Tool-grinding shops keep asking us for something that loads blanks overnight and can still work beside a person by day. I want a six-axis collaborative arm on a short pedestal, with an air-driven two-finger gripper, about 1,000 a year. It has to carry 6 kg at 914 mm, measured from the shoulder axis to the last axis, with the load's centre up to 50 mm in front of the tool face. Base and shoulder should turn at 150°/s, the elbow at 190°/s and the wrists at 260°/s. Base and wrists need a full turn each way. It should come back to a taught point within ±0.05 mm. Arm and gripper, without the pedestal, should stay under 21 kg so two people can lift them in.

It stands in coolant mist and grinding dust, so IP54 for the arm. The bed has four M12 threads on a 190 mm circle and a clear spot 250 mm across, and the arm's mounting face must sit 280 mm above it. Our cabinet gives 48 V, 14 A for the motors, and about 250 W in normal work. The tool face is ISO 9409-1-50-4-M6. Blanks are 6 to 12 mm round, up to 0.25 kg, on shop air of 5 to 7 bar. I want 50 N at each finger, and the blank mustn't drop if air or power fails. If power goes at standstill, the tool may sink 30 mm at most, and someone must be able to free a joint by hand. It has to stop when it touches a person.

We turn, mill, grind, weld, cut and fold sheet, and assemble in house. Outside we have foundries, forges, moulders for plastic and rubber, extruders, spring makers, platers, heat treaters, board houses and the usual drive and pneumatics suppliers.

# The design

**What the joints must carry**

1. The worst pose is the arm level with the wrist straightened. The load's centre then lies √(98² + 139²) = 170 mm from the first wrist axis, 568 mm from the elbow and 986 mm from the shoulder. I estimate the links' own share.

| Joint | Payload | With links | Reducer, lasting / peak |
|---|---|---|---|
| Shoulder | 6 × 9.81 × 0.986 = 58 N m | about 107 | 140 / 204 |
| Elbow | 33 N m | about 55 | 64 / 107 |
| First wrist | 10 N m | about 12 | 14 / 36 |

**Layout: offset joints in three sizes**

2. The link lengths 418 + 398 + 98 give the 914 mm. The upper arm runs 137 mm beside the base axis and the forearm 24 mm, so the forearm can swing in beside the upper arm. With both arms in one plane, the elbow would stop much earlier. It still stops short of a full fold, by estimate at 160°, because the wrist lies on the upper arm's side. Between the covers at the elbow end 113 − 49 − 36 = 28 mm remains, which is also a pinch point. By day a safety-rated limit must stop the elbow before the arms close on a hand, and it costs reach close to the base: at 90° the first wrist stays √(418² + 398²) = 577 mm from the shoulder. The angle has to be worked out from the places that the arm must reach by day and from the forces in the crook.

3. One joint size throughout would save drawings. But the large joint's main bought parts weigh 1.61 kg against 0.38 kg for the small. Three large wrists would add 3.7 kg at about 0.85 m, or 31 N m, and bring the shoulder to 138 of its 140 N m before heavier housings are counted. So base and shoulder share a Ø122 module, the elbow gets Ø98 and the wrists Ø74.

**Reducer and motor**

4. One arc minute of play in a planetary gear is 0.27 mm at 914 mm, too much for ±0.05 mm. Strain wave gears have practically none, and their hollow centre lets the wires through. All are 100:1, in sizes 25, 20 and 14.

5. The motors are frameless, 48 V.
   - Base and shoulder: 1.85 N m at 2,500 rpm gives 150°/s. Lifting against 107 N m takes 107 / (100 × 0.75) = 1.4 N m.
   - Elbow: 0.95 N m at 3,200 rpm gives 192°/s.
   - Wrists: 0.25 N m at 5,000 rpm gives 300°/s, limited to 260.

6. One crossed roller bearing carries each output, in less length than a spaced pair. At the base, 107 N m on the 88 mm roller circle is a couple of 1.2 kN. These slim rings are made to order, so the supplier must confirm their rating.

7. The circular spline is screwed to a web in the housing. In the large joint, twelve M4 at 3.5 kN hold 12 × 3,500 × 0.15 × 0.0375 = 236 N m by friction, above the 204 N m peak. Two dowels take a crash.

8. An 18-bit encoder reads the output itself. One count is 0.022 mm at 914 mm, so gear wind-up stays inside the loop.

**Holding the arm without power**

9. A friction brake must be held open against its full clamping spring. Here a Ø4 pin drops its Ø8.5 collar between the arms of a star on the rotor, and a small solenoid holds it up with about 1 W.

10. The star has six arms in the large and medium joints and three in the wrist. The rotor can turn one pitch at most: 0.6° at the joint, or 1.2° in the wrist. Added up over shoulder, elbow and wrist in the worst pose, the fingertips sink about 24 mm.

11. A pin that drops at speed would shock the gear, so the star sits in a slipping clutch set to 184, 97 and 27 N m. That is above the weight's torque and below each reducer's peak.

**Links and pedestal**

12. The upper arm is a Ø75 × 4 aluminium tube bonded to turned flanges, and the forearm is Ø50 × 4. A cast arm would need a long core and more machining. Moulded half shells give the smooth outside. The two halves are identical, so each arm needs one mould.

13. Each output flange slides into the neighbouring link's socket and is held by radial screws through the 9 mm gap between housings (7 mm in the wrist). No access holes are needed. A split ring and a rubber band then close the gap.

14. The cap's seam slopes 28°, rising toward the side stub. It passes over the stub and still opens the far side low enough to reach the boards.

15. The pedestal tube is Ø152 × 5 steel. Under 107 N m it tilts 0.00002 rad, or 0.02 mm at full reach. A Ø100 tube would give about 0.07 mm.

**Gripper**

16. A Ø16 piston gives 100 N at 5 bar. It drives one jaw, and a lever drives the other the opposite way, so each finger gets half the force.

17. A spring behind the piston closes the jaws with 59 N open and 33 N shut. At 5 bar each finger presses (100 + 33) / 2 = 67 N before friction. A Ø12 piston gives only 57 N and could not open against the spring.

18. Without air, at least 16.5 N a finger remains. In 120° grooves, with a friction of 0.15, that holds 5.7 N against a blank's 2.5 N.

**Wires, boards and air**

19. Wires run through the hollow shafts (bore 16, in the wrist 12), because outside they would snag. A full turn over a short length is hard on them: by estimate the wrist asks 3,670° a metre of 3,950 borne. So they are fine-stranded, lie loose in a sleeve and are held on both sides of each joint.

20. Each joint has a power board and a control board under its cap, so only 48 V, an auxiliary 48 V, their ground and a bus pair run along the arm. In the larger joints a pad and an aluminium block lead the bridge's heat into the frame.

21. Air runs outside in a coiled Ø6 hose, tied to the forearm. Inside, it would take the slack that the wires need.

**Making, at 1,000 a year**

- Housings, elbow bend, foot: A356, gravity die cast, then machined. The housings and the bend need sand cores, since their bores widen behind the openings. Pressure-casting dies are hard to justify at 1,000 to 2,000 of each.
- Output flanges: 7075, turned. Carriers, bearing plates, arm flanges, tool flange: 6061, turned.
- Hollow and rotor shafts: C45, turned, with ground seats.
- Caps, bezels, shells: PC-ABS, moulded. Gap bands: NBR, moulded.
- Brake stars, thrust washers, lever: laser-cut steel.
- Gripper body, bracket, manifold: milled aluminium. Jaws and fingers: milled steel.
- Pedestal: sawn tube, turned top and laser-cut sole, welded.
- Bought: reducers, motors, bearings, seals, encoders, solenoids, valves, fittings, connectors.

**Assembly and service**

1. Fit the crossed roller bearing and output flange from the front of each housing.
2. From the rear, fit spline, flexspline and hollow shaft.
3. Build the motor with its clutch aside and slide it over the shaft. Add brake, encoders and boards, and test the module.
4. Build outward from the pedestal: foot, base, shoulder, upper arm, elbow, forearm, wrists, tool flange. Bolt each arm flange to its casting before bonding the tube.
5. Plug and tie the harnesses, then fit caps and shells.
6. Bolt the adapter to the tool flange. The complete gripper comes off it by two M5 screws.

**Check against the brief**

- 6 kg at 914 mm: met on holding torque, 107 of 140, 55 of 64 and 12 of 14 N m. Bearing rating to be confirmed.
- Joint speeds: met by motor speed and ratio.
- Full turn of base and wrists: met by the joints, with the tool turned clear of the forearm. Wire life, and the outside hose that must wind round the arm, are to be tested. There are no hard stops, so software limits protect the wires.
- ±0.05 mm: to be tested.
- Under 21 kg: met by estimate, 17.5 + 0.8 = 18.3 kg.
- IP54: to be tested.
- Bed and height: met, sole Ø220 on the 250 mm spot, four Ø13.5 holes on 190 mm for the M12 bolts, face at 280 mm.
- Tool face: met, four M6 on 50 mm, rim Ø63, recess Ø31.5, pin hole Ø6.
- Supply: one large joint at rated torque and full speed draws about 11 of 14 A. When several axes work hard together, the cabinet must slow the move. The 250 W is to be tested.
- Blanks of 6 to 12 mm: 12 mm is met, as the jaws open to 13 mm. 6 mm isn't shown: the jaws have 2 × 0.164 = 0.33 mm of travel left, and the play in the lever's slots and pivot takes about 0.28 mm of that. Closer slots or a longer stroke must be worked out, with the tolerances of piston, heads and fingers.
- 50 N a finger: met by calculation; friction to be tested.
- Grip without air or power: met for a blank at rest; a hard stop is to be tested. A power cut in mid-move is such a stop, and the spring alone holds only 5.7 / 2.5 = 2.3 times the blank's weight. So the closing valve is a type that stays open without power. At 5 bar, air and spring then hold about 5.7 × 67 / 16.5 = 23 N, or 9 times the weight. But open jaws also shut when the power goes or the stop button cuts it, at 7 bar with up to (140 + 59) / 2 = 100 N a finger. To free a caught finger, the air line must be vented first. The hand valve that vents it is not in the model and has still to be fitted within reach.
- 30 mm sink: met by calculation from standstill, 24 mm; what the pin's fall time adds is to be tested.
- Freeing a joint by hand: met, but slow. The bezel and cap must come off before the plunger can be lifted. The arm must be held up first, as a freed shoulder or elbow lets it fall. Someone pinned by the arm can't wait for that, but with the power cut two people can push it away against its slipping clutches. Lifting it fully loaded at the first wrist, 418 + 398 = 816 mm out, takes (184 + 107) / 0.816 = 357 N plus the gear's friction; this is to be tested.
- Stop on contact: missed. It is sensed only through motor current. One fault could blind that, so each joint needs a second current sensor and processor that can stop the arm on their own. Their circuits, their room on the boards and the way they cut the auxiliary 48 V have to be worked out. The speed by day has to be set from measured contact forces.
- Other weak spots: the output encoder knows one turn, so the controller stores the count and asks for confirmation if the joint moved while off. The outside hose can snag.

**Not yet fit to work beside a person**

This need is missed. The model that follows has neither the elbow's limit by day nor the second contact sensing, and both hold up its release.

design.py (build123d, millimetres) builds the pieces and their assembly, and ends with product, the parts list, where each made piece names the folder of its shop programs. Its other words: bodies: what moves as one, the first standing still; joins: how the copies of a body hold; joints: a tree, each at 0 in the pose drawn; stops: copies that meet at the end of a range; loops: pins that close a linkage; couples: gears, screws, belts and cables; springs: their two ends; cables: drawn only; order: each copy with the way it comes from, and how far; show: about six seconds of the product at work; stands: false if it is held, hung or bolted down; mounted: what a wall, door or bench holds; yearly: how many are made in a year; spec: the ratings, loads, sizes and flows of such a product; drives: what moves each axis; tools: tool points with their payload; harnesses: wires and cables with their ends, holds and runs, cut to length; tolerances: datums, sizes and fits that matter, by piece. Part 1 of 4:

FILE: design.py
"""Six-axis collaborative arm, 6 kg at 914 mm, on its pedestal, with a pneumatic two-finger gripper.

A joint module is drawn along its own z: the housing's front face is z = 0, the output looks to -z,
the cap to +z, and the side stub to +x.
"""
from functools import cache
from math import atan2, cos, degrees, pi, radians, sin, tan
from typing import NamedTuple

from build123d import *


class Sizes:
    """A named set of sizes."""

    def __init__(self, **sizes):
        vars(self).update(sizes)


# ---------------------------------------------------------------- axes and pose
SHOULDER_HEIGHT, UPPER_ARM_LENGTH, FOREARM_LENGTH = 96, 418, 398
WRIST_OFFSET, WRIST_LENGTH, FLANGE_LENGTH = 122, 98, 89
UPPER_ARM_OFFSET = 137
UPPER_ARM_LEAN, FOREARM_DROP = 1.4, 17.5
RATIO = 100

# ---------------------------------------------------------------- fits and screws
# Cap screws are class 12.9, and every thread is set with medium threadlocker, which also seals it
# In the castings, M3 is tightened to 1.4 N m, M4 to 2.8 N m and M5 to 4 N m: two thirds of what would strip their threads.
PILOT_PLAY, FLANGE_PLAY, SEAT_PLAY, BOND_GAP, LEAD_IN = 0.04, 0.08, 0.01, 0.05, 0.4
ALLOY_PRESS, STEEL_PRESS, BALL_PRESS = 0.02, 0.01, 0.1  # a ring or pin in aluminium, the same in steel, a ball in a drilled passage
# A dowel is pressed into one piece and slips into the other: a made piece, a flexspline or a circular spline
DOWEL_PLAY, CUP_DOWEL_PLAY, SPLINE_DOWEL_PLAY = 0.02, 0.05, 0.08
DOWEL_POSITION = 0.02  # across the zone in which the dowel holes of the links and joints lie
RECESS_POSITION = 0.025  # the same for the turned recess that centres the tool
PITCH = {2: 0.4, 2.5: 0.45, 3: 0.5, 4: 0.7, 5: 0.8, 6: 1, 8: 1.25, 10: 0.75, 16: 1, 17: 1}  # from M10 up they are fine panel threads
CLEARANCE = {2: 2.3, 2.5: 2.8, 3: 3.4, 4: 4.5, 5: 5.5, 6: 6.6, 8: 9}
CAP_HEAD = {2: 3.8, 2.5: 4.5, 3: 5.5, 4: 7, 5: 8.5, 6: 10, 8: 13}
COUNTERBORE = {2: 4.1, 3: 6.5, 4: 7.5, 6: 10.5}
ROLLER_COUNTERBORE = {3: 6, 4: 7.5}  # in the slim outer rings of the crossed roller bearings
BUTTON_HEAD = {2.5: (4.7, 1.4), 3: (5.7, 1.65), 4: (7.6, 2.2)}
COUNTERSINK = 2.24  # diameters across, ISO 10642
STOCK, CAST_DRAFT = 1.2, 1  # what the castings leave for machining

# ---------------------------------------------------------------- joint modules
# Shafts, brake, encoders and boards come in two sizes, one for J1 to J3 and one for the wrist
MAIN = Sizes(name="Main", journal=35, bearing_d=44, bearing_w=5, bearing="6707", seal_d=42, collar=2.5,
             hub_d=48, skirt=1.2, retainer_d=59.6, retainer_pcd=55, lock_groove=34.1, lock_t=0.64, lock_wall=2.4,
             tube=20, tube_bore=16, inner_d=27, inner_bearing="6704", rotor_bore=21.5, cam_bore=24, cam_pcd=29, cam_screw=3,
             star_d=52, arms=6, wave_h=1.1, pin_r=28.5, clip_t=1.5, clip_groove=32.3, clip_lug=5.4, ring_d=44, output_ring_d=34, preload=30, preload_free=1.7,
             stand_r=31, deck_dowel=(16, 4), screw=3, hexagon=5, board_r=38, sockets=((23.5, 0), (23.5, 10.5), (25, -10.5)),
             slot_w=34, rack_h=19, lead_hole=9, bundle=4.6, phases="U V W U V W")
WRIST = Sizes(name="Wrist", journal=25, bearing_d=32, bearing_w=4, bearing="6705", seal_d=32, collar=2,
              hub_d=34.6, skirt=0.8, retainer_d=46.4, retainer_pcd=42, lock_groove=24.3, lock_t=0.53, lock_wall=1.9,
              tube=15, tube_bore=12, inner_d=21, inner_bearing="6702", rotor_bore=16, cam_bore=17.8, cam_pcd=21, cam_screw=2,
              star_d=39, arms=3, wave_h=0.6, pin_r=22, clip_t=1.2, clip_groove=22.9, clip_lug=4.4, ring_d=32, output_ring_d=23, preload=25, preload_free=1.1,
              stand_r=22.5, deck_dowel=(14, 3), screw=2.5, hexagon=4, board_r=28, sockets=((18.5, -1), (16.7, 9), (18.5, -9.8)),
              slot_w=27, rack_h=10.6, lead_hole=6.5, bundle=3.6, phases="W V U")
LARGE = Sizes(name="Large", d=122, stub_z=64, blend=8, gap=9, seam_z=97, bezel_z=130, top_z=141, bezel_d=112, face_d=93,
              # inside of J1 and J2
              kit=MAIN, wall=4, rim_d=109, flange_d=102, throat=82, rim_screw=4, count=12, dowel=5, dowel_r=46.5,
              roller_bore=68, roller_d=110, roller_w=15, roller_pitch=88, inner_pcd=76, outer_pcd=101, screw=4,
              gear=25, spline_d=85, spline_w=10, spline_pilot=67, spline_pcd=75, spline_count=12, spline_dowel=20, cup_length=24,
              boss_d=42, boss_t=3, boss_pcd=31, boss_screw=5, boss_count=8, boss_pin=4, wave_d=45, wave_t=0.6, wave_free=1.5, wave_force=520, drive="Main",
              stack=18, winding=5.5, stator_bore=63, stator_rim=2.2, magnet_bore=51, plate_d=110, carrier_wall=3,
              post_r=50.4, post=19, motor_torque=1.85, motor_rpm=2500, motor_amps=9, rated=140, peak=204, speed=150)
MEDIUM = Sizes(name="Medium", d=98, stub_z=57, blend=9, gap=9, seam_z=84, bezel_z=109, top_z=118, bezel_d=93, face_d=74,
               # inside of J3
               kit=MAIN, wall=3.5, rim_d=88, flange_d=82, throat=64, rim_screw=4, count=12, dowel=4, dowel_r=37,
               roller_bore=54, roller_d=90, roller_w=12, roller_pitch=71, inner_pcd=61, outer_pcd=82.5, screw=3,
               gear=20, spline_d=70, spline_w=7.5, spline_pilot=54, spline_pcd=62, spline_count=12, spline_dowel=16, cup_length=21.5,
               boss_d=36, boss_t=3, boss_pcd=28.5, boss_screw=4, boss_count=8, boss_pin=3, wave_d=45, wave_t=0.45, wave_free=1.6, wave_force=275, drive="Elbow",
               stack=13, winding=5, stator_bore=51, stator_rim=2, magnet_bore=40, plate_d=89, carrier_wall=2.5,
               post_r=40.8, post=11, motor_torque=0.95, motor_rpm=3200, motor_amps=5.9, rated=64, peak=107, speed=190)
SMALL = Sizes(name="Small", d=74, stub_z=44, blend=8, gap=7, seam_z=68, bezel_z=88, top_z=96, bezel_d=71, face_d=52,
              # inside of J4 to J6
              kit=WRIST, wall=3, rim_d=66, flange_d=61, throat=46, rim_screw=3, count=8, dowel=3, dowel_r=27.5,
              roller_bore=38, roller_d=68, roller_w=10, roller_pitch=52, inner_pcd=43.5, outer_pcd=60.5, screw=3,
              gear=14, spline_d=50, spline_w=6, spline_pilot=38, spline_pcd=44, spline_count=6, spline_dowel=14, cup_length=17.5,
              boss_d=27.5, boss_t=2.5, boss_pcd=21.5, boss_screw=3, boss_count=6, boss_pin=3, wave_d=32, wave_t=0.3, wave_free=0.92, wave_force=105, drive="Wrist",
              stack=8, winding=4, stator_bore=35, stator_rim=1.6, magnet_bore=26, plate_d=66.4, carrier_wall=2,
              post_r=29.4, post=10, motor_torque=0.25, motor_rpm=5000, motor_amps=2.4, rated=14, peak=36, speed=260)
MODULES = (LARGE, MEDIUM, SMALL)

SEAM_TILT, BEZEL_TILT, FACE_TILT = 28, 13, 8
CAP_WALL, BEZEL_WALL, GASKET_GAP, GASKET_T, PEG_D, PEG_CRUSH, PEG_ANGLE = 2, 2, 1, 1.5, 2.2, 0.1, 30
CAP_FILLET = 1.5  # inside, between the cap's face and its wall
PEG_FLOOR = 1.2  # closes the cap under each of the bezel's pegs
BAND_W, BAND_T, BAND_GRIP, BAND_LIP, BAND_SQUEEZE, RIM_LIP = 5, 1.2, 0.3, 0.6, 0.15, 1.5
PRY_W, PRY_H, PRY_ANGLE = 6, 1, 18  # notches in the bezel's edge, one beside each peg
SLIT_ARC, TONGUE_ARC = 2, 2.4  # the support ring's slit, and the band's tongue that plugs it
# Stations along a module that all sizes share
ROLLER_Z, SPIGOT_H, SPIGOT_WALL, SEAL_W, RIB, INNER_W, CARRIER_FLANGE = 2, 2.5, 1, 4, 1, 4, 3.5
RETAINER_LIP, RETAINER_T, RETAINER_NIP, RETAINER_SCREW, PLATE_PILOT, TRACK_RELIEF, GROOVE_PLAY, LOCK_ARC = 1, 2, 0.2, (2, 4), 1.5, 0.04, 0.05, 345
THRUST_T, STAR_T, STAR_ARM, FLUTE_D, FLUTE_DEPTH, FLUTE_RUN_OUT, RING_H, RING_UP, RING_SINK = 0.5, 1.5, 5, 3, 0.8, 0.2, 2.5, 6.1, 1
WAVES, WAVE_SQUEEZE, PRELOAD_T, PRELOAD_H, RING_PRESS, STAND_STUD, STACK_STUD = 5, 0.1, 0.3, 0.6, 0.02, 6, 5
LOW_STAND, ENCODER_FLANGE_T, BOARD_STAND, BOARD_T, RACK_T = 9, 3, 5, 1.6, 1.4
STACKER_PITCH, STACKER_ROWS, STACKER_BODY, STACKER_POST, STACKER_HOLE, STACK_SOCKET_H = 1.27, 9, 3.2, 3, 0.65, 4.3  # the raised header between the boards, and its socket
STACKER_PIN, STACKER_TAIL, STACK_STAND = 0.4, 2.3, STACKER_BODY + STACK_SOCKET_H
STAND_ANGLE, BRAKE_ANGLE, MOTOR_READER_ANGLE, OUTPUT_READER_ANGLE, LEAD_ANGLE = 60, 120, 240, 200, -18
RETAINER_ANGLE, DECK_DOWEL_ANGLE, DECK_DOWEL = 45, 150, 3
PIN_STEM, PIN_L, PIN_PLAY, PIN_COLLAR, PIN_COLLAR_T, PIN_STROKE, PIN_THREAD = 4, 5.6, 0.04, 8.5, 2, 3, 3
SLEEVE_D, SLEEVE_L, SLEEVE_LIP_D, SLEEVE_LIP, SLEEVE_SINK = 7, 4.6, 8, 0.5, 0.4
SOLENOID_D, SOLENOID_H, SOLENOID_NOSE, RELEASE_ROD, RELEASE_HEAD, RELEASE_H = 13, 13, 10, 1.5, 4, 8
PLUNGER_D, PLUNGER_H, PLUNGER_GAP, POLE_ANGLE = 5.5, 11.5, 0.25, 60
READER_W, READER_L, READER_H, READER_GAP, READER_SCREWS = 6, 17, 4, 0.3, (-6, 2)
SPRING_D, SPRING_WIRE, SPRING_FREE = 7.5, 0.4, 10
HEAT_AT, HEAT_L, HEAT_W, HEAT_T, HEAT_SCREW_OFF, PAD_T = (-3, -26.5), 24, 16, 4, 4, 1.25  # block and pad under the bridges of J1 to J3
# The sockets for motor encoder and output encoder on the control board, and for the brake on the power board.
SMALL_LEADS = ("+3V3 GND ENC_A ENC_B ENC_Z", "+3V3 GND CS SCK MISO MOSI", "+48V_AUX BRAKE_LOW")
SMALL_SOCKET_ANGLES, SMALL_SOCKET_IN = (244, 210, 92), (7.3, 7.3, 4.3)
# The pins of the harness's plugs along the arm, at the tool and at the inlet.
ARM_BUS = "+48V +48V +48V +48V +48V_AUX BUS_A GND GND GND GND - BUS_B"
TOOL_BUS, INLET_BUS = "+48V_AUX GND BUS_A BUS_B", "+48V_IN +48V_IN +48V_AUX BUS_A GND GND - BUS_B"
PIN_UP = SLEEVE_LIP - SLEEVE_SINK + PIN_STROKE
SPRING_H = LOW_STAND - PIN_UP - PIN_COLLAR_T

for j in MODULES:
    j.web_z = ROLLER_Z + j.roller_w
    j.spline_z = ROLLER_Z + j.cup_length
    j.cam_z = j.spline_z + j.spline_w
    j.seal_z = j.cam_z + 0.5
    j.plate_z = j.seal_z + j.screw + 1.5
    j.front_z = j.seal_z + SEAL_W + RIB
    j.magnet_z = j.front_z + j.kit.bearing_w + j.kit.collar
    j.stack_z = j.magnet_z + 1
    j.lead_z = j.stack_z + j.stack + j.winding / 2
    j.rear_z = j.stack_z + j.stack + j.winding + 1
    j.floating_z = j.rear_z - PRELOAD_H
    j.back_z = j.rear_z + j.kit.bearing_w + RIB
    j.star_z = j.back_z + THRUST_T
    j.clip_z = j.star_z + STAR_T + j.kit.wave_h + THRUST_T
    j.encoder_z = j.back_z + LOW_STAND
    j.deck_z = j.encoder_z + ENCODER_FLANGE_T
    j.power_z = j.deck_z + BOARD_STAND
    j.control_z = j.power_z + BOARD_T + STACK_STAND
    j.post_z = j.deck_z + j.post
    j.rim_screw_z = -BUTTON_HEAD[j.rim_screw][0] / 2 - 0.3

# ---------------------------------------------------------------- arms
RING_W, ARM_FLANGE_T, ARM_PILOT, SHELL_WALL, SHELL_GAP = 3.5, 9, 2.5, 2.2, 0.2
GATE_POCKET_L, GATE_SINK = 4, 0.2  # a pocket in a shell's seam face: with the seam's gap it takes a gate's vestige of 0.5
TUBE_WALL, SOCKET_WALL, ARM_SPIGOT, ARM_SPIGOT_WALL, EPOXY_GAP, ARM_SCREW_Z, CLOCK_PIN, CLOCK_Z = 4, 3.5, 25, 6, 0.1, 22, 4, 14
SHOULDER_END = Sizes(name="Shoulder flange", d=122, tube=75, throat=82, pcd=104, count=12, screw=5, length=16, dowel=5)
ELBOW_END = Sizes(name="Elbow flange", d=98, tube=75, throat=68, pcd=84, count=12, screw=4, length=16, dowel=4)
FOREARM_END = Sizes(name="Forearm flange", d=72, tube=50, throat=46, pcd=59, count=8, screw=4, length=16, dowel=4)

# A housing's stub ends in a socket for the next module's output flange, or in a face for an arm flange.
BASE = Sizes(name="Base housing", module=LARGE, stub_d=120, stub=UPPER_ARM_OFFSET - LARGE.stub_z - LARGE.gap, end=None)
SHOULDER = Sizes(name="Shoulder housing", module=LARGE, stub_d=120, stub=66, end=SHOULDER_END)
ELBOW = Sizes(name="Elbow housing", module=MEDIUM, stub_d=97, stub=59, end=ELBOW_END)
FIRST_WRIST = Sizes(name="Forearm wrist housing", module=SMALL, stub_d=72, stub=48, end=FOREARM_END)
OUTER_WRIST = Sizes(name="Outer wrist housing", module=SMALL, stub_d=73, stub=WRIST_LENGTH - SMALL.stub_z - SMALL.gap, end=None)
HOUSINGS = (BASE, SHOULDER, ELBOW, FIRST_WRIST, OUTER_WRIST)
STUB_RING = 12
BEND_REACH, BEND_WALL = 62, 3.5
BEND_DEPTH = UPPER_ARM_OFFSET - MEDIUM.stub_z - (WRIST_OFFSET - WRIST_LENGTH)

# Rows of a shell: distance from the inner flange's face, diameter.
UPPER_ARM = Sizes(name="Upper arm", length=UPPER_ARM_LENGTH - SHOULDER.stub - ELBOW.stub, ends=(SHOULDER_END, ELBOW_END),
                  rows=((30, 119), (80, 101), (125, 87), (165, 84), (215, 89), (255, 95)), screws=(110, 230), ribs=(70, 170, 255))
FOREARM = Sizes(name="Forearm", length=FOREARM_LENGTH - BEND_REACH - FIRST_WRIST.stub, ends=(FOREARM_END, FOREARM_END),
                rows=((45, 68), (90, 63), (135, 61), (180, 63), (240, 69)), screws=(72, 205), ribs=(35, 144, 253))

# ---------------------------------------------------------------- pedestal and foot
PEDESTAL_D, PEDESTAL_WALL, PEDESTAL_TOP_T, PEDESTAL_PLUG = 152, 5, 16, 3
PEDESTAL_H, SOLE_D, SOLE_T, SOLE_PCD, SOLE_HOLE = 280, 220, 12, 190, 13.5
FOOT_D, FOOT_RIM_H, FOOT_PCD, FOOT_SEAT_H, FOOT_POCKET = 150, 14, 136, 11, 20  # the bolts' heads pass the base housing
FOOT_H = SHOULDER_HEIGHT - LARGE.stub_z - LARGE.gap
FOOT_PIN, FOOT_PIN_R, FOOT_PIN_SLOT = 8, 61, 2  # two locating pins, one in a hole and one in a slot
FOOT_LEDGE, FOOT_FLOOR, FILTER_BOARD_D, FILTER_SCREW_R = 6, 3, 80, 35.5
BASE_SOCKET_H, BASE_SOCKET_R, BASE_NOTCH_W, BASE_NOTCH_R, BASE_PLUG_L, BASE_CABLE_AT = 11.5, 63, 44, 6, 44, 33
FILTER_IN, FILTER_OUT, FILTER_TIE_X, TIE_SLOT = (-17, 6), (28, 0), 4, (3.6, 1.6)

# ---------------------------------------------------------------- tool flange: ISO 9409-1-50-4-M6
TOOL_FACE_Z = SMALL.stub_z - FLANGE_LENGTH
TOOL_RIM_D, TOOL_RIM_H, TOOL_RECESS_D, TOOL_RECESS_H, TOOL_PCD, TOOL_DOWEL = 63, 5, 31.5, 6, 50, 6
BUTTON_Z, BUTTON_ANGLE, TOOL_SOCKET_Z, TOOL_SOCKET_ANGLE, PANEL_SINK, TOOL_PLUG_L = -24, -85, -24, 20, 1, 24
TOOL_LEDGE_Z, TOOL_BOARD_D, TOOL_SCREW_R, TOOL_TIE_R, TOOL_BUNDLE = -32, 45, 19, 1, 2.6
TOOL_PLUGS = ((16, 150), (14, 52), (11, -45))  # radius and angle of the board's sockets for bus, tool and button
TOOL_NETS, BUTTON_NETS = "+24V GND DO1 DO2 DI1 DI2 AI AO", "BUTTON GND LAMP_A GND"

# ---------------------------------------------------------------- gripper: z = 0 is the tool face
ADAPTER_D, ADAPTER_T, ADAPTER_PILOT = 63, 13, 3
EAR_Y, EAR_T, EAR_SCREW_X, EAR_SCREW_Y = 26, 8, 6.5, 20.5  # the bracket's ear, by which the whole gripper comes off the adapter
VEE_DEPTH, VEE_ANGLE, VEE_RELIEF_D, VEE_RELIEF_Z = 1.8, 120, 9, -122.5  # the fingers centre blanks of 6 to 13
PORT_SEAL_D, PORT_SEAL_H = 4.8, 0.75  # seats of the O-rings under the valves
BRACKET_W, BODY_W, BODY_T, BODY_TOP, BODY_BOTTOM, HEAD_T = 40, 38, 24, -46, -90, 4
FINGER_GAP, FINGER_W, FINGER_T, FINGER_TOP, FINGER_KNEE, FINGER_TIP, TIP_W = 13, 11, 13, -93, -135, -159, 3
JAW_BOTTOM, JAW_WALL, JAW_CLEAR, FINGER_SCREW_Y, STOP_SCREW_Z = -101, 5.5, 0.2, 3.6, -131
MANIFOLD_T, MANIFOLD_SCREW_X, MANIFOLD_SCREW_Z, SUPPLY_Z, EXHAUST_Z = 24, 15.5, -28.5, -36, -21
VALVE_X, VALVE_W, VALVE_T, VALVE_BOTTOM, VALVE_TOP, COIL_TOP, OUTLET_H = 5, 9.8, 12, -43, -18, 8, 5
PORTS = ((15.1, -51.5), (6.5, -57))
GUARD_T, GUARD_OUTLINE, GUARD_SCREWS = 2, ((-23, -73), (-23, -94), (-17, -102), (-1, -102), (-1, -73)), ((-15, -78.5), (-7, -78.5))
LEAD_TIE_Z, LEAD_TIE_W, LEAD_TIE_TAIL, LEADS_D, LEADS_BACK = -44.5, 2.5, 42, 2.6, 4  # the tie round bracket and manifold, and the valves' leads under it
# Piston, pins and reversing lever
BORE_D, BORE_Z, HEAD_SPIGOT, STROKE, PISTON_GROOVE_X, PISTON_GROOVE_D = 16, -68, 3, 5, 9.8, 13.5
PISTON_L = BODY_W - 2 * HEAD_SPIGOT - STROKE
GRIP_SPRING_D, GRIP_WIRE, GRIP_COILS, GRIP_FREE, POCKET_D, PISTON_POCKET, HEAD_POCKET = 9.6, 1.2, 7, 26.5, 10, 10, 5
GRIP_FITTED = PISTON_POCKET + HEAD_POCKET
SLOT_W, SLOT_TOP, GUIDE_W, GUIDE_TOP, GUIDE_H, GUIDE_PLAY = 15.6, -81, 20, -84, 3, 0.015
RAIL_TOP, RAIL_FROM, RAIL_TO, JAW_PIN, JAW_PIN_Y = -83.2, -11, 18.5, 2.5, 4.5
LEVER_L, LEVER_W, LEVER_T, PASSAGE_D, HEAD_SCREW_OFF = 13, 6.6, 2, 1.9, 8.5
HEAD_SEAL_D, HEAD_SEAL_H, BORE_LEAD_IN, TIE_SCREW_X, TIE_SCREW_Y, SWITCH_SCREW_X = 18.4, 0.8, 0.3, 9, 6, -5

# ---------------------------------------------------------------- coiled air line
HOSE_D, COIL_D = 6, 25
# The middle lines of its two coils, from the middle of the foot's mounting face.
UPPER_COIL = ((48, -72, 180), (78, -108, 188), (72, -160, 222), (38, -190, 256), (-3, -194, 292), (-39, -178, 328),
              (-66, -150, 376), (-86, -120, 410), (-101, -92, 439))
LOWER_COIL = ((-262, 22, 394), (-281, 0, 338), (-306, -35, 288), (-332, -70, 253), (-357, -100, 246), (-380, -128, 273),
              (-403, -160, 322), (-421, -176, 341), (-436, -180, 347))
UPPER_TURNS, LOWER_TURNS = 38, 46
HOSE_TIE_AT, HOSE_TIE_ANGLE = 96, 155  # along the forearm and round it
UNION_D, UNION_L, COLLET_D, UNION_AT, UNION_ANGLE, UNION_TILT = 12, 28, 11, 106, 162, 12  # the push-in union between the two coils

UP = (Align.CENTER, Align.CENTER, Align.MIN)
DOWN = (Align.CENTER, Align.CENTER, Align.MAX)
FLIP = Rot(180, 0, 0)


# ================================================================ features
def broken(points):
    """The corners of an outline; a third number breaks that corner by so much."""
    corners = []
    for before, point, after in zip(points[-1:] + points[:-1], points, points[1:] + points[:1]):
        here = Vector(point[:2])
        ends = [here + (Vector(other[:2]) - here).normalized() * point[2] for other in (before, after)] if len(point) > 2 else [here]
        corners += [(end.X, end.Y) for end in ends]
    return corners


def outline(points, plane=Plane.XZ):
    """A face through points; on XZ they are the (radius, z) of a turned section."""
    return plane * Face(Wire.make_polygon(broken(list(points))))


def circle_of(radius, count, z, start=0, down=False):
    """Places round the axis, looking up or down it."""
    return [Rot(0, 0, start + 360 * k / count) * Pos(radius, 0, z) * (FLIP if down else Rot()) for k in range(count)]


def radial(radius, count, z, start=0):
    """Places round the axis, looking outward."""
    return [place * Rot(0, 90, 0) for place in circle_of(radius, count, z, start)]


def facing(way, *points):
    return [Location(Plane(point, z_dir=way)) for point in points]


def slanted(z, tilt):
    """A plane through the axis at z that rises toward the stub."""
    return Plane(Location((0, 0, z), (0, -tilt, 0)))


class Holes(NamedTuple):
    """Like holes. Each place lies in a mouth and looks out of it."""

    at: list
    d: float
    depth: float
    kind: str = "drilled"  # or tapped, reamed, bottomed (reamed down to the drill's point), flat
    blind: bool = False
    seat: float = 0  # across the counterbore, or the countersink if there is no sink
    sink: float = 0

    @property
    def drill(self):
        return {"tapped": self.d - PITCH.get(self.d, 0), "reamed": round(self.d - 0.2, 1), "bottomed": round(self.d - 0.2, 1)}.get(self.kind, self.d)

    @property
    def drilled(self):
        return self.depth + {"tapped": 2 * PITCH.get(self.d, 0), "reamed": 0.7}.get(self.kind, 0)

    @property
    def seats(self):
        return [place * Pos(0, 0, -self.sink) for place in self.at]


def drill(*sets):
    """Cuts sets of holes from the piece that is being built."""
    for h in sets:
        r, core = h.d / 2, h.drill / 2
        if h.sink:
            mouth = [(h.seat / 2, 0.2), (h.seat / 2, -h.sink), (r, -h.sink)]
        elif h.seat:
            mouth = [(h.seat / 2 + 0.2, 0.2), (r, r - h.seat / 2)]
        else:
            mouth = [(r, 0.2)]
        if not h.blind:
            floor = [(r, -h.depth - 0.2), (0, -h.depth - 0.2)]
        elif h.kind == "flat":
            floor = [(r, -h.depth), (0, -h.depth)]
        else:
            floor = [*dict.fromkeys([(r, -h.depth), (core, -h.depth), (core, -h.drilled)]), (0, -h.drilled - core * tan(radians(20)))]
        with Locations(*h.at):
            add(Solid.revolve(outline([(0, 0.2), *mouth, *floor]), 360, Axis.Z), mode=Mode.SUBTRACT)


def turned(section, *holes):
    with BuildPart() as piece:
        revolve(outline(section), Axis.Z)
        drill(*holes)
    return piece.part


def ring_section(bore, d, height, z=0):
    return [(bore / 2, z), (d / 2, z), (d / 2, z + height), (bore / 2, z + height)]


# ================================================================ the socket that takes a module's output flange
def socket_section(j):
    """From the throat over the rim to the shoulder, in the frame of the module that enters."""
    return [(j.throat / 2, -j.gap, LEAD_IN), (j.flange_d / 2, -j.gap), (j.flange_d / 2, RIM_LIP, LEAD_IN), (j.rim_d / 2, RIM_LIP), (j.rim_d / 2, -j.gap)]


def socket_waste(j):
    """What is milled from a casting to leave the socket."""
    return [(0, -j.gap), *socket_section(j)[1:], (j.d / 2 + 6, -j.gap), (j.d / 2 + 6, RIM_LIP + 5), (0, RIM_LIP + 5)]


def rim_holes(j):
    places = radial(j.rim_d / 2, j.count, j.rim_screw_z, 180 / j.count)
    return Holes(places, j.rim_screw + 0.3, (j.rim_d - j.flange_d) / 2)


def socket_dowels(j, down=False):
    return Holes(circle_of(j.dowel_r, 2, -j.gap, 0, down), j.dowel + DOWEL_PLAY * (not down), j.dowel + 0.5 * down, "reamed", True)


def moved(place, *sets):
    return [h._replace(at=[place * mouth for mouth in h.at]) for h in sets]


# ================================================================ the face that takes an arm flange
def face_waste(e):
    return [(0, -ARM_PILOT - 0.5), (e.throat / 2, -ARM_PILOT - 0.5), (e.throat / 2, 0, LEAD_IN), (e.d / 2 + 6, 0), (e.d / 2 + 6, 5), (0, 5)]


def face_holes(e):
    return [Holes(circle_of(e.pcd / 2, e.count, 0, 180 / e.count), e.screw, e.length - ARM_FLANGE_T + 1.3, "tapped", True),
            Holes(circle_of(e.pcd / 2, 2, 0, 90), e.dowel + DOWEL_PLAY, e.dowel, "reamed", True)]


# ================================================================ housings
def stub_frame(h):
    """Where the next module's output, or the arm flange, stands on a housing."""
    reach = h.stub + (0 if h.end else h.module.gap)
    return Location(Plane((reach, 0, h.module.stub_z), x_dir=(0, 0, 1), z_dir=(1, 0, 0)))


def stub_plane(j, x=0):
    return Plane((x, 0, j.stub_z), x_dir=(0, 0, -1), z_dir=(1, 0, 0))


def cast_end(plane, d):
    """Ends the casting that is being built over a machined face, with stock and with draft to both sides of the parting."""
    for side in (1, -1):
        lean = plane.z_dir + Vector(0, side * tan(radians(CAST_DRAFT)), 0)
        split(bisect_by=Plane(plane.origin + plane.z_dir * STOCK + Vector(0, side * d / 2, 0), z_dir=lean), keep=Keep.BOTTOM)


@cache
def housing_skin(h):
    """The outside as cast: barrel and stub, blended, with stock on the three ends."""
    j = h.module
    with BuildPart() as skin:
        with Locations((0, 0, -20)):
            Cylinder(j.d / 2, j.top_z + 40, align=UP, rotation=(0, 0, 180))
        with BuildSketch(stub_plane(j)):
            Circle(h.stub_d / 2)
        extrude(amount=h.stub + 20)
        fillet([edge for edge in skin.edges() if edge.geom_type not in (GeomType.CIRCLE, GeomType.LINE)], j.blend)
        cast_end(Plane.YX, j.d)
        cast_end(stub_plane(j, h.stub), h.stub_d)
        cast_end(slanted(j.seam_z, SEAM_TILT), j.d)
        if not h.end:
            with BuildSketch(stub_plane(j, h.stub)):
                Circle(j.rim_d / 2 + STOCK)
            extrude(amount=2 * j.gap)
            cast_end(stub_plane(j, h.stub + j.gap + RIM_LIP), j.rim_d)
    return skin.part


@cache
def housing_room(h, prints=20):
    """The inside as cast; it runs out through the three openings."""
    j = h.module
    front, web, rear = j.roller_d / 2 - STOCK, j.spline_pilot / 2 - STOCK, j.d / 2 - j.wall
    with BuildPart() as room:
        with BuildSketch(stub_plane(j)):
            Circle(h.stub_d / 2 - j.wall - 0.5)
        extrude(amount=h.stub - (STUB_RING if h.end else j.dowel + 3))
        with BuildSketch(stub_plane(j)):
            Circle(h.end.throat / 2 - STOCK if h.end else j.throat / 2)
        extrude(amount=h.stub + j.gap + prints)
        Cylinder(j.d / 2, j.spline_z + 5, align=UP, rotation=(0, 0, 180), mode=Mode.SUBTRACT)  # the barrel stays whole round the gear
        with Locations(Rot(0, 0, 180)):
            add(turned([(0, -prints), (front, -prints), (front, j.web_z - STOCK, 1), (web, j.web_z - STOCK), (web, j.spline_z + STOCK),
                        (rear, j.spline_z + STOCK, 1.5), (rear, j.top_z + prints), (0, j.top_z + prints)]))
    return room.part


def roller_circle(j, z, down=True):
    return circle_of(j.outer_pcd / 2, j.count, z, 45 + 180 / j.count, down)


def motor_circle(j, z, down=False):
    return circle_of(j.outer_pcd / 2, 4, z, 45, down)


def web_holes(j):
    places = [*roller_circle(j, j.web_z), *motor_circle(j, j.web_z, True), *circle_of(j.spline_pcd / 2, j.spline_count, j.web_z, 0, True)]
    return Holes(places, j.screw, j.spline_z - j.web_z + STOCK, "tapped")


def spline_dowels(j, z, depth):
    """Two dowels between its screws key the circular spline to the web.

    The screws' friction (0.15) alone holds 236, 130 or 46 N m, more than the reducer's peak; the dowels take a crash.
    """
    return Holes(circle_of(j.spline_pcd / 2, 2, z, 180 / j.spline_count), j.screw, depth, "reamed")


def web_dowels(j):
    """Pressed down to the floors of these holes, the dowels end level with the screw heads, shut in under the bearing plate"""
    return spline_dowels(j, j.spline_z, j.spline_dowel - j.spline_w - j.screw)._replace(d=j.screw - ALLOY_PRESS, kind="bottomed", blind=True, seat=j.screw + 2 * LEAD_IN)


def stub_holes(h):
    return moved(stub_frame(h), *(face_holes(h.end) if h.end else (socket_dowels(h.module), rim_holes(h.module))))


def make_housing(h):
    j = h.module
    relief = j.roller_pitch / 2 + 1.5  # the web clears the bearing's inner ring
    with BuildPart() as housing:
        add(housing_skin(h))
        add(housing_room(h), mode=Mode.SUBTRACT)
        revolve(outline([(0, -5), (j.d / 2 + 6, -5), (j.d / 2 + 6, 0), (j.roller_d / 2, 0, LEAD_IN), (j.roller_d / 2, j.web_z), (relief, j.web_z),
                         (relief, j.web_z + 0.5), (j.spline_pilot / 2, j.web_z + 0.5), (j.spline_pilot / 2, j.spline_z), (j.plate_d / 2 + 0.3, j.spline_z),
                         (j.plate_d / 2 + 0.3, j.spline_z + 3), (0, j.spline_z + 3)]), Axis.Z, mode=Mode.SUBTRACT)
        with Locations(stub_frame(h)):
            add(turned(face_waste(h.end) if h.end else socket_waste(j)), mode=Mode.SUBTRACT)
        split(bisect_by=slanted(j.seam_z, SEAM_TILT), keep=Keep.BOTTOM)
        drill(web_holes(j), web_dowels(j), *stub_holes(h))
    return housing.part


# ================================================================ elbow bend, in the frame of J3's output
BEND_FACE = Location(Plane((BEND_REACH, 0, -BEND_DEPTH), x_dir=(0, 0, -1), z_dir=(1, 0, 0)))


def bend_body(wall=0.0):
    """Round sections between two quarter ellipses, the crook and the back of the bend."""
    x1, z0 = BEND_REACH + 2 * STOCK, 2 * STOCK - MEDIUM.gap
    with BuildPart() as body:
        for turn in (radians(a) for a in range(0, 91, 15)):
            crook, back = (Vector(x1 - (x1 - side * MEDIUM.d / 2) * cos(turn), 0, z0 - (z0 + BEND_DEPTH - side * FOREARM_END.d / 2) * sin(turn)) for side in (1, -1))
            across = crook - back
            with BuildSketch(Plane((crook + back) / 2, x_dir=across, z_dir=across.cross(Vector(0, 1, 0)))):
                Circle(across.length / 2 - wall)
        loft()
    return body.part


@cache
def bend_skin():
    with BuildPart() as skin:
        add(bend_body())
        cast_end(Plane(BEND_FACE), FOREARM_END.d)
        cast_end(Plane.XY.offset(-MEDIUM.gap), MEDIUM.d)
        with Locations((0, 0, -MEDIUM.gap)):
            Cylinder(MEDIUM.rim_d / 2 + STOCK, 2 * MEDIUM.gap, align=UP)
        cast_end(Plane.XY.offset(RIM_LIP), MEDIUM.rim_d)
    return skin.part


@cache
def bend_room(prints=20):
    ring_z, ring_x = -MEDIUM.gap - MEDIUM.dowel - 3, BEND_REACH - STUB_RING
    with BuildPart() as room:
        add(bend_body(BEND_WALL))
        split(bisect_by=Plane.XY.offset(ring_z), keep=Keep.BOTTOM)
        split(bisect_by=Plane.YZ.offset(ring_x), keep=Keep.BOTTOM)
        with Locations((0, 0, ring_z - 1)):
            Cylinder(MEDIUM.throat / 2, prints - ring_z, align=UP)
        with Locations(BEND_FACE * Pos(0, 0, -STUB_RING - 1)):
            Cylinder(FOREARM_END.throat / 2 - STOCK, STUB_RING + prints, align=UP)
    return room.part


def make_elbow_bend():
    with BuildPart() as bend:
        add(bend_skin())
        add(bend_room(), mode=Mode.SUBTRACT)
        revolve(outline(socket_waste(MEDIUM)), Axis.Z, mode=Mode.SUBTRACT)
        with Locations(BEND_FACE):
            add(turned(face_waste(FOREARM_END)), mode=Mode.SUBTRACT)
        drill(socket_dowels(MEDIUM), rim_holes(MEDIUM), *moved(BEND_FACE, *face_holes(FOREARM_END)))
    return bend.part


# ================================================================ caps, bezels and gap seals
def cap_seam(j):
    return slanted(j.seam_z + GASKET_GAP / cos(radians(SEAM_TILT)), SEAM_TILT)


def cap_cone(j, out=0.0, below=0.0):
    """The crown that the bezel covers, or the like of it further out or further down."""
    with BuildPart() as cone:
        with BuildSketch(slanted(j.bezel_z - below, BEZEL_TILT)):
            Circle(j.bezel_d / 2 - BEZEL_WALL - 0.5 + out)
        with BuildSketch(slanted(j.top_z - below, FACE_TILT)):
            Circle(j.face_d / 2 + out)
        loft(ruled=True)
    return cone.part


def cap_sleeve(j, wall=0.0):
    """From the housing's slanted rim up to the bezel, drawing in on the way."""
    r, top, z = j.d / 2 - wall, j.bezel_d / 2 - 1.5 * wall, j.bezel_z - 0.7 * wall
    waist, tilt = r + (top - r) / 3, (SEAM_TILT + BEZEL_TILT) / 2
    with BuildPart() as sleeve:
        with BuildSketch(cap_seam(j)):
            Ellipse(r / cos(radians(SEAM_TILT)), r)
        with BuildSketch(slanted((j.seam_z + z) / 2, tilt)):
            Ellipse((r + (top * cos(radians(BEZEL_TILT)) - r) / 3) / cos(radians(tilt)), waist)
        with BuildSketch(slanted(z, BEZEL_TILT)):
            Circle(top)
        loft()
    return sleeve.part


def post_circle(j, z):
    return circle_of(j.post_r, 3, z, STAND_ANGLE)


def peg_tips(j):
    return [Pos(0, 0, j.bezel_z - 3.5 + place.position.X * tan(radians(BEZEL_TILT))) * place for place in circle_of(j.post_r - 0.6, 3, 0, PEG_ANGLE)]


def cap_wells(j):
    well = BUTTON_HEAD[j.kit.screw][0] / 2 + 0.2
    with BuildPart() as wells:  # for the screws, under the bezel
        with Locations(*post_circle(j, j.post_z + CAP_WALL)):
            Cone(well, well + 0.8, 50, align=UP)
        with Locations(*post_circle(j, j.post_z)):
            Cylinder(CLEARANCE[j.kit.screw] / 2, CAP_WALL + 1, align=UP)
    return wells.part


@cache
def cap_skin(j):
    boss = BUTTON_HEAD[j.kit.screw][0] / 2 + 1.3
    with BuildPart() as skin:
        add(cap_sleeve(j))
        add(cap_cone(j))
        with Locations(*post_circle(j, j.post_z)[::2]):  # the two bosses nearest the stub reach below the seam
            Cone(boss, boss + 0.1, 7, align=UP)
        add(cap_wells(j), mode=Mode.SUBTRACT)
        with Locations(*peg_tips(j)):
            Cone(PEG_D / 2, PEG_D / 2 + 0.5, 30, align=UP, mode=Mode.SUBTRACT)
    return skin.part


@cache
def cap_room(j):
    boss = BUTTON_HEAD[j.kit.screw][0] + 3
    with BuildPart() as room:
        add(cap_sleeve(j, CAP_WALL))
        add(cap_cone(j, -0.7 * CAP_WALL, 0.7 * CAP_WALL))
        ceiling = slanted(j.top_z - CAP_WALL, FACE_TILT)
        split(bisect_by=ceiling, keep=Keep.BOTTOM)
        fillet(room.faces().filter_by(ceiling).edges(), CAP_FILLET)
        peg_bosses = [tip * Pos(0, 0, -PEG_FLOOR) for tip in peg_tips(j)]
        for places, width in ((post_circle(j, j.post_z), boss), (peg_bosses, PEG_D + 2.6)):  # bosses, run into the wall
            for place in places:
                with BuildSketch(Plane(place)):
                    Circle(width / 2)
                extrude(amount=50, taper=-0.8, mode=Mode.SUBTRACT)
                with BuildSketch(Plane(place * Pos(6, 0, 0.3))):
                    Rectangle(12, width / 3 if j is LARGE else 0.8 * width)
                extrude(amount=50, taper=-0.8, mode=Mode.SUBTRACT)
    return room.part


def make_cap(j):
    with BuildPart() as cap:
        add(cap_skin(j))
        add(cap_room(j), mode=Mode.SUBTRACT)
    return cap.part


def bezel_pegs(j):
    """Six-sided: their corners are crush ribs in the cap's round, blind holes."""
    with BuildPart() as pegs:
        for tip in peg_tips(j):
            for rise, more in ((0.2, -0.2), (0.8, PEG_CRUSH), (30, PEG_CRUSH + 0.5)):
                with BuildSketch(Plane(tip).offset(rise)):
                    RegularPolygon(PEG_D / 2 + more, 6)
            loft(ruled=True)
        with BuildPart(mode=Mode.INTERSECT):
            add(cap_cone(j, BEZEL_WALL / 2))
            add(cap_sleeve(j))
    return pegs.part


def pry_notches(j):
    with BuildPart() as notches:
        with BuildSketch(slanted(j.bezel_z, BEZEL_TILT)):
            with PolarLocations(j.bezel_d / 2 - BEZEL_WALL, 3, PRY_ANGLE):
                Rectangle(3 * BEZEL_WALL, PRY_W)
        extrude(amount=PRY_H, dir=(0, 0, 1))
    return notches.part


def make_bezel(j):
    """Covers the cap's screw wells."""
    with BuildPart() as bezel:
        add(cap_cone(j, BEZEL_WALL))
        add(cap_cone(j, 0.05), mode=Mode.SUBTRACT)
        add(pry_notches(j), mode=Mode.SUBTRACT)
        add(bezel_pegs(j))
    return bezel.part


def gasket_ellipses(j):
    return [(r / cos(radians(SEAM_TILT)), r) for r in (j.d / 2 - 0.1, j.d / 2 - j.wall - 0.2)]


def make_cap_gasket(j):
    outer, inner = gasket_ellipses(j)
    with BuildPart() as gasket:
        with BuildSketch():
            Ellipse(*outer)
            Ellipse(*inner, mode=Mode.SUBTRACT)
        extrude(amount=GASKET_T)
    return gasket.part


def support_ring_section(j):
    r, band_z = j.d / 2, -BAND_W - 0.1
    inside, seat = r - 2 * BAND_T + 0.05, r - BAND_T + BAND_GRIP
    return [(j.rim_d / 2 - 0.1, -j.gap), (r, -j.gap), (r - 0.04, band_z), (seat + 0.05, band_z), (seat, -0.3),
            (inside + 0.08, -0.3), (inside, 0.9 - j.gap), (j.rim_d / 2 - 0.1, 0.9 - j.gap)]


def make_support_ring(j):
    """Split, so that it springs over the screws in the joint gap and grips the rim."""
    with BuildPart() as ring:
        revolve(outline(support_ring_section(j)), Axis.Z, revolution_arc=360 - SLIT_ARC)
    return ring.part


def band_section(j):
    """As moulded: fitted, it is stretched over the support ring, and its lip is pressed on the housing's front face."""
    r, low = j.d / 2, -BAND_W - 0.1
    return [(r - BAND_T, low), (r, low), (r, -BAND_LIP), (r - 0.35, BAND_SQUEEZE), (r - 0.75, BAND_SQUEEZE), (r - BAND_T, -BAND_LIP)]


def make_gap_band(j):
    r, inside = j.d / 2 - 0.2, j.d / 2 - 2 * BAND_T
    with BuildPart() as band:
        revolve(outline(band_section(j)), Axis.Z)
        tongue = outline([(inside + 0.1, -j.gap), (r - 0.1, -j.gap), (r, -BAND_LIP), (inside, -BAND_LIP)])
        revolve(tongue.rotate(Axis.Z, -(SLIT_ARC + TONGUE_ARC) / 2), Axis.Z, revolution_arc=TONGUE_ARC)
    return band.part


# ================================================================ made pieces inside a module
def flange_screws(j):
    places = circle_of(j.inner_pcd / 2, j.count, -j.gap, 0, True)
    return Holes(places, CLEARANCE[j.screw], j.gap + ROLLER_Z, seat=COUNTERBORE[j.screw], sink=j.screw + 0.4)


def boss_circle(j, z, down=False):
    return circle_of(j.boss_pcd / 2, j.boss_count, z, 0, down)


def boss_pins(j, z, depth, press=0):
    """Hardened pins between the screws carry the peak torque from the flexspline into the flange.

    Flange and hollow shaft are bolted up, reamed together and marked as a pair, so that the output encoder follows the flange without play.
    """
    return Holes(circle_of(j.boss_pcd / 2, j.boss_count // 2, z, 180 / j.boss_count, True), j.boss_pin - press, depth, "reamed")


def output_flange_section(j):
    """The spigot centres it in the crossed roller bearing, and is turned in one chucking with the bore that centres shaft and flexspline."""
    r, land = (j.flange_d - FLANGE_PLAY) / 2, j.roller_pitch / 2 - 0.6
    spigot, inside, top = (j.roller_bore - SEAT_PLAY) / 2, j.roller_bore / 2 - SPIGOT_WALL, ROLLER_Z + SPIGOT_H
    return [(j.kit.tube / 2, -j.gap, 0.8), (r, -j.gap, 0.6), (r, RIM_LIP - 0.3, LEAD_IN), (land, RIM_LIP - 0.3), (land, ROLLER_Z),
            (spigot, ROLLER_Z), (spigot, top, LEAD_IN), (inside, top), (inside, ROLLER_Z), (j.kit.tube / 2, ROLLER_Z, LEAD_IN)]


def ring_bores(k):
    """Of the motor's and the output's encoder ring."""
    return k.journal - 2, k.tube - 1


def output_flange_holes(j):
    rim = Holes(radial(j.flange_d / 2, j.count, j.rim_screw_z, 180 / j.count), j.rim_screw, j.rim_screw + 4, "tapped", True)
    return [flange_screws(j), Holes(boss_circle(j, -j.gap, True), j.boss_screw, j.gap + ROLLER_Z, "tapped"), boss_pins(j, -j.gap, j.gap + ROLLER_Z, ALLOY_PRESS),
            socket_dowels(j, True), rim]


def make_output_flange(j):
    return turned(output_flange_section(j), *output_flange_holes(j))


def hollow_shaft_section(j):
    """The nose centres flexspline and flange, the collar clamps the flexspline, and the tail carries the output encoder."""
    r, bore, collar_z, end = j.kit.tube / 2, j.kit.tube_bore / 2, ROLLER_Z + j.boss_t, j.deck_z + RING_H
    journal, tail = r - SEAT_PLAY / 2, (ring_bores(j.kit)[1] + RING_PRESS) / 2
    return [(bore, -3, LEAD_IN), (r - 0.01, -3, LEAD_IN), (r - 0.01, collar_z), (j.boss_d / 2, collar_z, 0.3), (j.boss_d / 2, collar_z + j.boss_t, 0.3),
            (r + 0.15, collar_z + j.boss_t), (r + 0.15, j.rear_z - 2), (journal, j.rear_z - 1.5), (journal, j.rear_z + INNER_W + 0.3), (r - 0.2, j.rear_z + INNER_W + 1),
            (r - 0.2, j.deck_z), (tail, j.deck_z), (tail, end, 0.3), (bore, end, LEAD_IN)]


def collar_holes(j):
    return [Holes(boss_circle(j, ROLLER_Z + j.boss_t, True), j.boss_screw + 0.3, j.boss_t), boss_pins(j, ROLLER_Z + j.boss_t, j.boss_t)]


def make_hollow_shaft(j):
    return turned(hollow_shaft_section(j), *collar_holes(j))


def rotor_grooves(j):
    """Diameter, start and end of the grooves for the front bearing's lock ring and the clutch's circlip."""
    k = j.kit
    return [(k.lock_groove, j.front_z - k.lock_t, j.front_z + GROOVE_PLAY), (k.clip_groove, j.clip_z, j.clip_z + k.clip_t + GROOVE_PLAY)]


def rotor_shaft_section(j):
    """Both journals are k5. The lip seal's track is a little smaller, so that the front bearing passes it without scoring it."""
    k, bore = j.kit, (j.kit.inner_d - STEEL_PRESS) / 2
    r, seat, front, pilot = k.journal / 2, (j.magnet_bore - BOND_GAP) / 2, j.front_z + k.bearing_w, (k.cam_bore - 0.02) / 2
    track, journal, hub, tail, end = r - TRACK_RELIEF / 2, r + STEEL_PRESS / 2, r - 0.5, (ring_bores(k)[0] + RING_PRESS) / 2, j.back_z + RING_UP + RING_H
    lock, clip = ([(before, low), (d / 2, low), (d / 2, high), (after, high)] for (d, low, high), before, after in zip(rotor_grooves(j), (track, hub), (journal, hub)))
    neck = [(seat, j.rear_z - 2, LEAD_IN), (r + 1.3, j.rear_z - 2), (r + 1.3, j.floating_z)] if seat > r + 2 else [(seat, j.floating_z)]
    return [(k.rotor_bore / 2, j.cam_z - 2), (pilot, j.cam_z - 2, 0.3), (pilot, j.cam_z), (track, j.cam_z, LEAD_IN), *lock, (journal, front), (r + 1.3, front),
            (r + 1.3, front + RETAINER_LIP + 0.5), (seat + 1.2, front + RETAINER_LIP + 0.5), (seat + 1.2, j.magnet_z), (seat, j.magnet_z), *neck,
            (journal, j.floating_z), (journal, j.back_z), (hub, j.back_z), *clip, (hub, j.back_z + RING_UP), (tail, j.back_z + RING_UP),
            (tail, end, 0.3), (bore, end, 0.3), (bore, j.rear_z), (k.inner_d / 2 - 1, j.rear_z), (k.inner_d / 2 - 1, j.rear_z - 1),
            (k.rotor_bore / 2, j.rear_z - 1)]


def cam_holes(j):
    return Holes(circle_of(j.kit.cam_pcd / 2, 4, j.cam_z, 0, True), j.kit.cam_screw, 5.5, "tapped", True)


def flute_places(k, z):
    """Of the two flutes in the rotor's tail that key the clutch's thrust washers."""
    return circle_of((k.journal - 1 + FLUTE_D) / 2 - FLUTE_DEPTH, 2, z)


def make_rotor_shaft(j):
    with BuildPart() as shaft:
        revolve(outline(rotor_shaft_section(j)), Axis.Z)
        with Locations(*flute_places(j.kit, j.back_z - FLUTE_RUN_OUT)):
            Cylinder(FLUTE_D / 2, 2 * LOW_STAND, align=UP, mode=Mode.SUBTRACT)
        drill(cam_holes(j))
    return shaft.part

def rib_bore(k):
    """Of the shoulders beside the rotor bearings' outer rings."""
    return (k.bearing_d + k.journal) / 2 + 1


def bearing_plate_section(j):
    """Centred on the circular spline; holds the O-ring, the lip seal and the rotor's front bearing, which stands a little proud of the hub."""
    k, r, seat = j.kit, j.spline_d / 2, (j.kit.bearing_d - ALLOY_PRESS) / 2
    hub, top, rib = k.hub_d / 2, j.front_z + k.bearing_w - RETAINER_NIP, rib_bore(k) / 2
    return [(r + 1.25, j.spline_z), (j.plate_d / 2, j.spline_z, LEAD_IN), (j.plate_d / 2, j.plate_z, LEAD_IN), (r - 0.01, j.plate_z),
            (r - 0.01, j.plate_z + PLATE_PILOT, LEAD_IN), (hub, j.plate_z + PLATE_PILOT), (hub, top, LEAD_IN), (seat, top, 0.3), (seat, j.front_z),
            (rib, j.front_z), (rib, j.front_z - RIB), (k.seal_d / 2, j.front_z - RIB), (k.seal_d / 2, j.seal_z, LEAD_IN), (r + 0.01, j.seal_z),
            (r + 0.01, j.spline_z + 0.8), (r + 1.25, j.spline_z + 0.8)]


def head_groove(j):
    """Bore, diameter and depth of the groove over the circular spline's screw heads."""
    return j.spline_pcd - CAP_HEAD[j.screw] - 1.5, j.spline_d - 0.2, j.screw


def retainer_groove(j):
    """Bore, diameter and depth of the groove round the hub, in which the retainer's flange lies clear of the windings."""
    return j.kit.hub_d, j.kit.retainer_d + 0.6, j.plate_z + PLATE_PILOT - j.front_z


def retainer_screws(j):
    """Their heads lie between the circular spline's, and are bedded in sealant."""
    (d, length), places = RETAINER_SCREW, circle_of(j.kit.retainer_pcd / 2, 3, j.seal_z, RETAINER_ANGLE, True)
    return Holes(places, CLEARANCE[d], j.front_z - j.seal_z, seat=COUNTERBORE[d], sink=j.front_z + RETAINER_T - length - j.seal_z)


def plate_holes(j):
    return Holes(motor_circle(j, j.spline_z, True), CLEARANCE[j.screw], j.plate_z - j.spline_z)


def make_bearing_plate(j):
    with BuildPart() as plate:
        revolve(outline(bearing_plate_section(j)), Axis.Z)
        revolve(outline(ring_section(*head_groove(j), j.seal_z)), Axis.Z, mode=Mode.SUBTRACT)
        revolve(outline(ring_section(*retainer_groove(j), j.front_z)), Axis.Z, mode=Mode.SUBTRACT)
        drill(plate_holes(j), retainer_screws(j))
    return plate.part


def retainer_section(k):
    """z = 0 is the front of the bearing."""
    lip, inside, top, brim = rib_bore(k) / 2, k.hub_d / 2 + 0.1, k.bearing_w + RETAINER_LIP, RETAINER_NIP + RETAINER_T
    return [(inside, RETAINER_NIP, 0.3), (k.retainer_d / 2, RETAINER_NIP, 0.2), (k.retainer_d / 2, brim, 0.2), (inside + k.skirt, brim),
            (inside + k.skirt, top, 0.3), (lip, top, 0.2), (lip, k.bearing_w), (inside, k.bearing_w)]


def retainer_threads(k):
    return Holes(circle_of(k.retainer_pcd / 2, 3, RETAINER_NIP, RETAINER_ANGLE, True), RETAINER_SCREW[0], RETAINER_T, "tapped")


def make_bearing_retainer(k):
    """Clamps the front bearing's outer ring in the plate; shoulder and lock ring hold its inner ring on the shaft.

    Three screws at 0.1 N m press with 750 N, against the wave generator's thrust of 164 N at the most, either way.
    """
    return turned(retainer_section(k), retainer_threads(k))


def motor_carrier_section(j):
    """The rotor's rear bearing floats in it against a wave spring. A mandrel in the rotor's bore guides it over the magnets."""
    k, bore, r = j.kit, (j.spline_d + BOND_GAP) / 2, j.spline_d / 2 + j.carrier_wall
    rib, shoulder, seat = rib_bore(k) / 2, j.stack_z + j.stack, (k.bearing_d + SEAT_PLAY) / 2
    return [(bore, j.plate_z, LEAD_IN), (j.plate_d / 2, j.plate_z, LEAD_IN), (j.plate_d / 2, j.plate_z + CARRIER_FLANGE, 0.2), (r, j.plate_z + CARRIER_FLANGE),
            (r, j.back_z, LEAD_IN), (rib, j.back_z), (rib, j.back_z - RIB), (seat, j.back_z - RIB), (seat, j.rear_z, 0.3),
            (bore - 0.7, j.rear_z), (bore - 0.7, shoulder), (bore, shoulder)]


def stand_circle(k, z):
    return circle_of(k.stand_r, 3, z, STAND_ANGLE)


def brake_place(k, z):
    return circle_of(k.pin_r, 1, z, BRAKE_ANGLE)


def deck_dowels(k, z):
    """Two dowels place the encoder flange on the carrier, and so the solenoid within 0.1 of the brake sleeve's axis."""
    return circle_of(k.stand_r, 2, z, DECK_DOWEL_ANGLE)


def motor_carrier_holes(j):
    k, back = j.kit, j.back_z - j.rear_z
    return [Holes(motor_circle(j, j.plate_z + CARRIER_FLANGE), CLEARANCE[j.screw], CARRIER_FLANGE),
            Holes(stand_circle(k, j.back_z), k.screw, back, "tapped"),
            Holes(deck_dowels(k, j.back_z), DECK_DOWEL - ALLOY_PRESS, k.deck_dowel[1], "reamed", True),
            Holes(brake_place(k, j.back_z), SLEEVE_D, back + 0.5, "reamed", True, SLEEVE_LIP_D + 0.2, SLEEVE_SINK),
            Holes(radial(j.spline_d / 2 + j.carrier_wall, 1, j.lead_z - 0.6, LEAD_ANGLE), k.lead_hole, j.carrier_wall + 1.4, "flat", True)]


def make_motor_carrier(j):
    return turned(motor_carrier_section(j), *motor_carrier_holes(j))


def make_thrust_washer(k):
    """Its two lugs lie in the rotor's flutes, so that the clutch slips on broad faces, and not on the shaft's ledge or the circlip."""
    with BuildPart() as washer:
        with BuildSketch():
            Circle((rib_bore(k) - 1) / 2)
            Circle((k.journal - 0.9) / 2, mode=Mode.SUBTRACT)
            with Locations(*flute_places(k, 0)):
                Circle(FLUTE_D / 2 - 0.1)
        extrude(amount=THRUST_T)
    return washer.part


def make_brake_star(k):
    """At full speed the pin falls 0.8 (J1, J2), 0.5 (J3) or all 1.5 (wrist) into it between one arm and the next."""
    with BuildPart() as star:
        with BuildSketch() as flat:
            with PolarLocations(k.star_d / 2, k.arms, BRAKE_ANGLE + 180 / k.arms):
                Rectangle(k.star_d, STAR_ARM)
            Circle(k.star_d / 2, mode=Mode.INTERSECT)
            Circle(k.pin_r - PIN_COLLAR / 2 - 1.3)
            fillet(flat.vertices(), 0.8)
            Circle(k.journal / 2 - 0.4, mode=Mode.SUBTRACT)
        extrude(amount=STAR_T)
    return star.part


def brake_pin_section():
    """The collar's lower edge is only deburred, so that an arm of the star can't throw it back up."""
    r = (PIN_STEM - PIN_PLAY) / 2
    return [(0, -PIN_L), (r, -PIN_L, 0.2), (r, 0), (PIN_COLLAR / 2, 0, 0.1), (PIN_COLLAR / 2, PIN_COLLAR_T, 0.2),
            (PIN_THREAD / 2, PIN_COLLAR_T), (PIN_THREAD / 2, PIN_COLLAR_T + 5, 0.4), (0, PIN_COLLAR_T + 5)]


def make_brake_pin():
    return turned(brake_pin_section())


def brake_sleeve_section():
    r = (SLEEVE_D + ALLOY_PRESS) / 2
    return [(PIN_STEM / 2, -SLEEVE_L), (r, -SLEEVE_L, 0.3), (r, 0), (SLEEVE_LIP_D / 2, 0), (SLEEVE_LIP_D / 2, SLEEVE_LIP), (PIN_STEM / 2, SLEEVE_LIP, 0.3)]


def make_brake_sleeve():
    return turned(brake_sleeve_section())


def reader_places(k):
    """The motor's reader hangs under the encoder flange, the output's stands on it."""
    under, over = (Rot(0, 0, angle) * Pos(d / 2 + READER_GAP + READER_W / 2, 0, 0) for angle, d in ((MOTOR_READER_ANGLE, k.ring_d), (OUTPUT_READER_ANGLE, k.output_ring_d)))
    return under * FLIP, over * Pos(0, 0, ENCODER_FLANGE_T)


def heat_screws():
    return Holes([Pos(off, off, HEAT_T) for off in (-HEAT_SCREW_OFF, HEAT_SCREW_OFF)], CLEARANCE[2], HEAT_T, seat=COUNTERBORE[2], sink=2.5)


def make_heat_block():
    """Takes the bridge's heat from under the power board to the encoder flange, and so through the motor carrier to the housing."""
    with BuildPart() as block:
        Box(HEAT_L, HEAT_W, HEAT_T, align=UP)
        drill(heat_screws())
    return block.part


def make_gap_pad():
    with BuildPart() as pad:
        Box(HEAT_L, HEAT_W, PAD_T, align=UP)
    return pad.part


def encoder_flange_holes(j):
    k, t = j.kit, ENCODER_FLANGE_T
    units = [(spot, reader_screws()) for spot in reader_places(k)] + [(Pos(HEAT_AT), heat_screws())] * (k is MAIN)
    small = [Pos(at.X, at.Y, t) for at in ((spot * mouth).position for spot, holes in units for mouth in holes.at)]
    return [Holes([Pos(0, 0, t)], k.tube + 3, t, "reamed"), Holes(brake_place(k, t), SOLENOID_NOSE, t, "tapped"), Holes(deck_dowels(k, t), DECK_DOWEL + 0.03, t, "reamed"),
            Holes(post_circle(j, t), k.screw, t, "tapped"), Holes(stand_circle(k, t), CLEARANCE[k.screw], t), Holes(small, 2, t, "tapped")]


def guard_place(k):
    """The notch in the encoder flange's edge where the harness from the stub is held."""
    return Rot(0, 0, -LEAD_ANGLE) * Pos(k.board_r + k.bundle / 2 + 0.7, 0, 0)
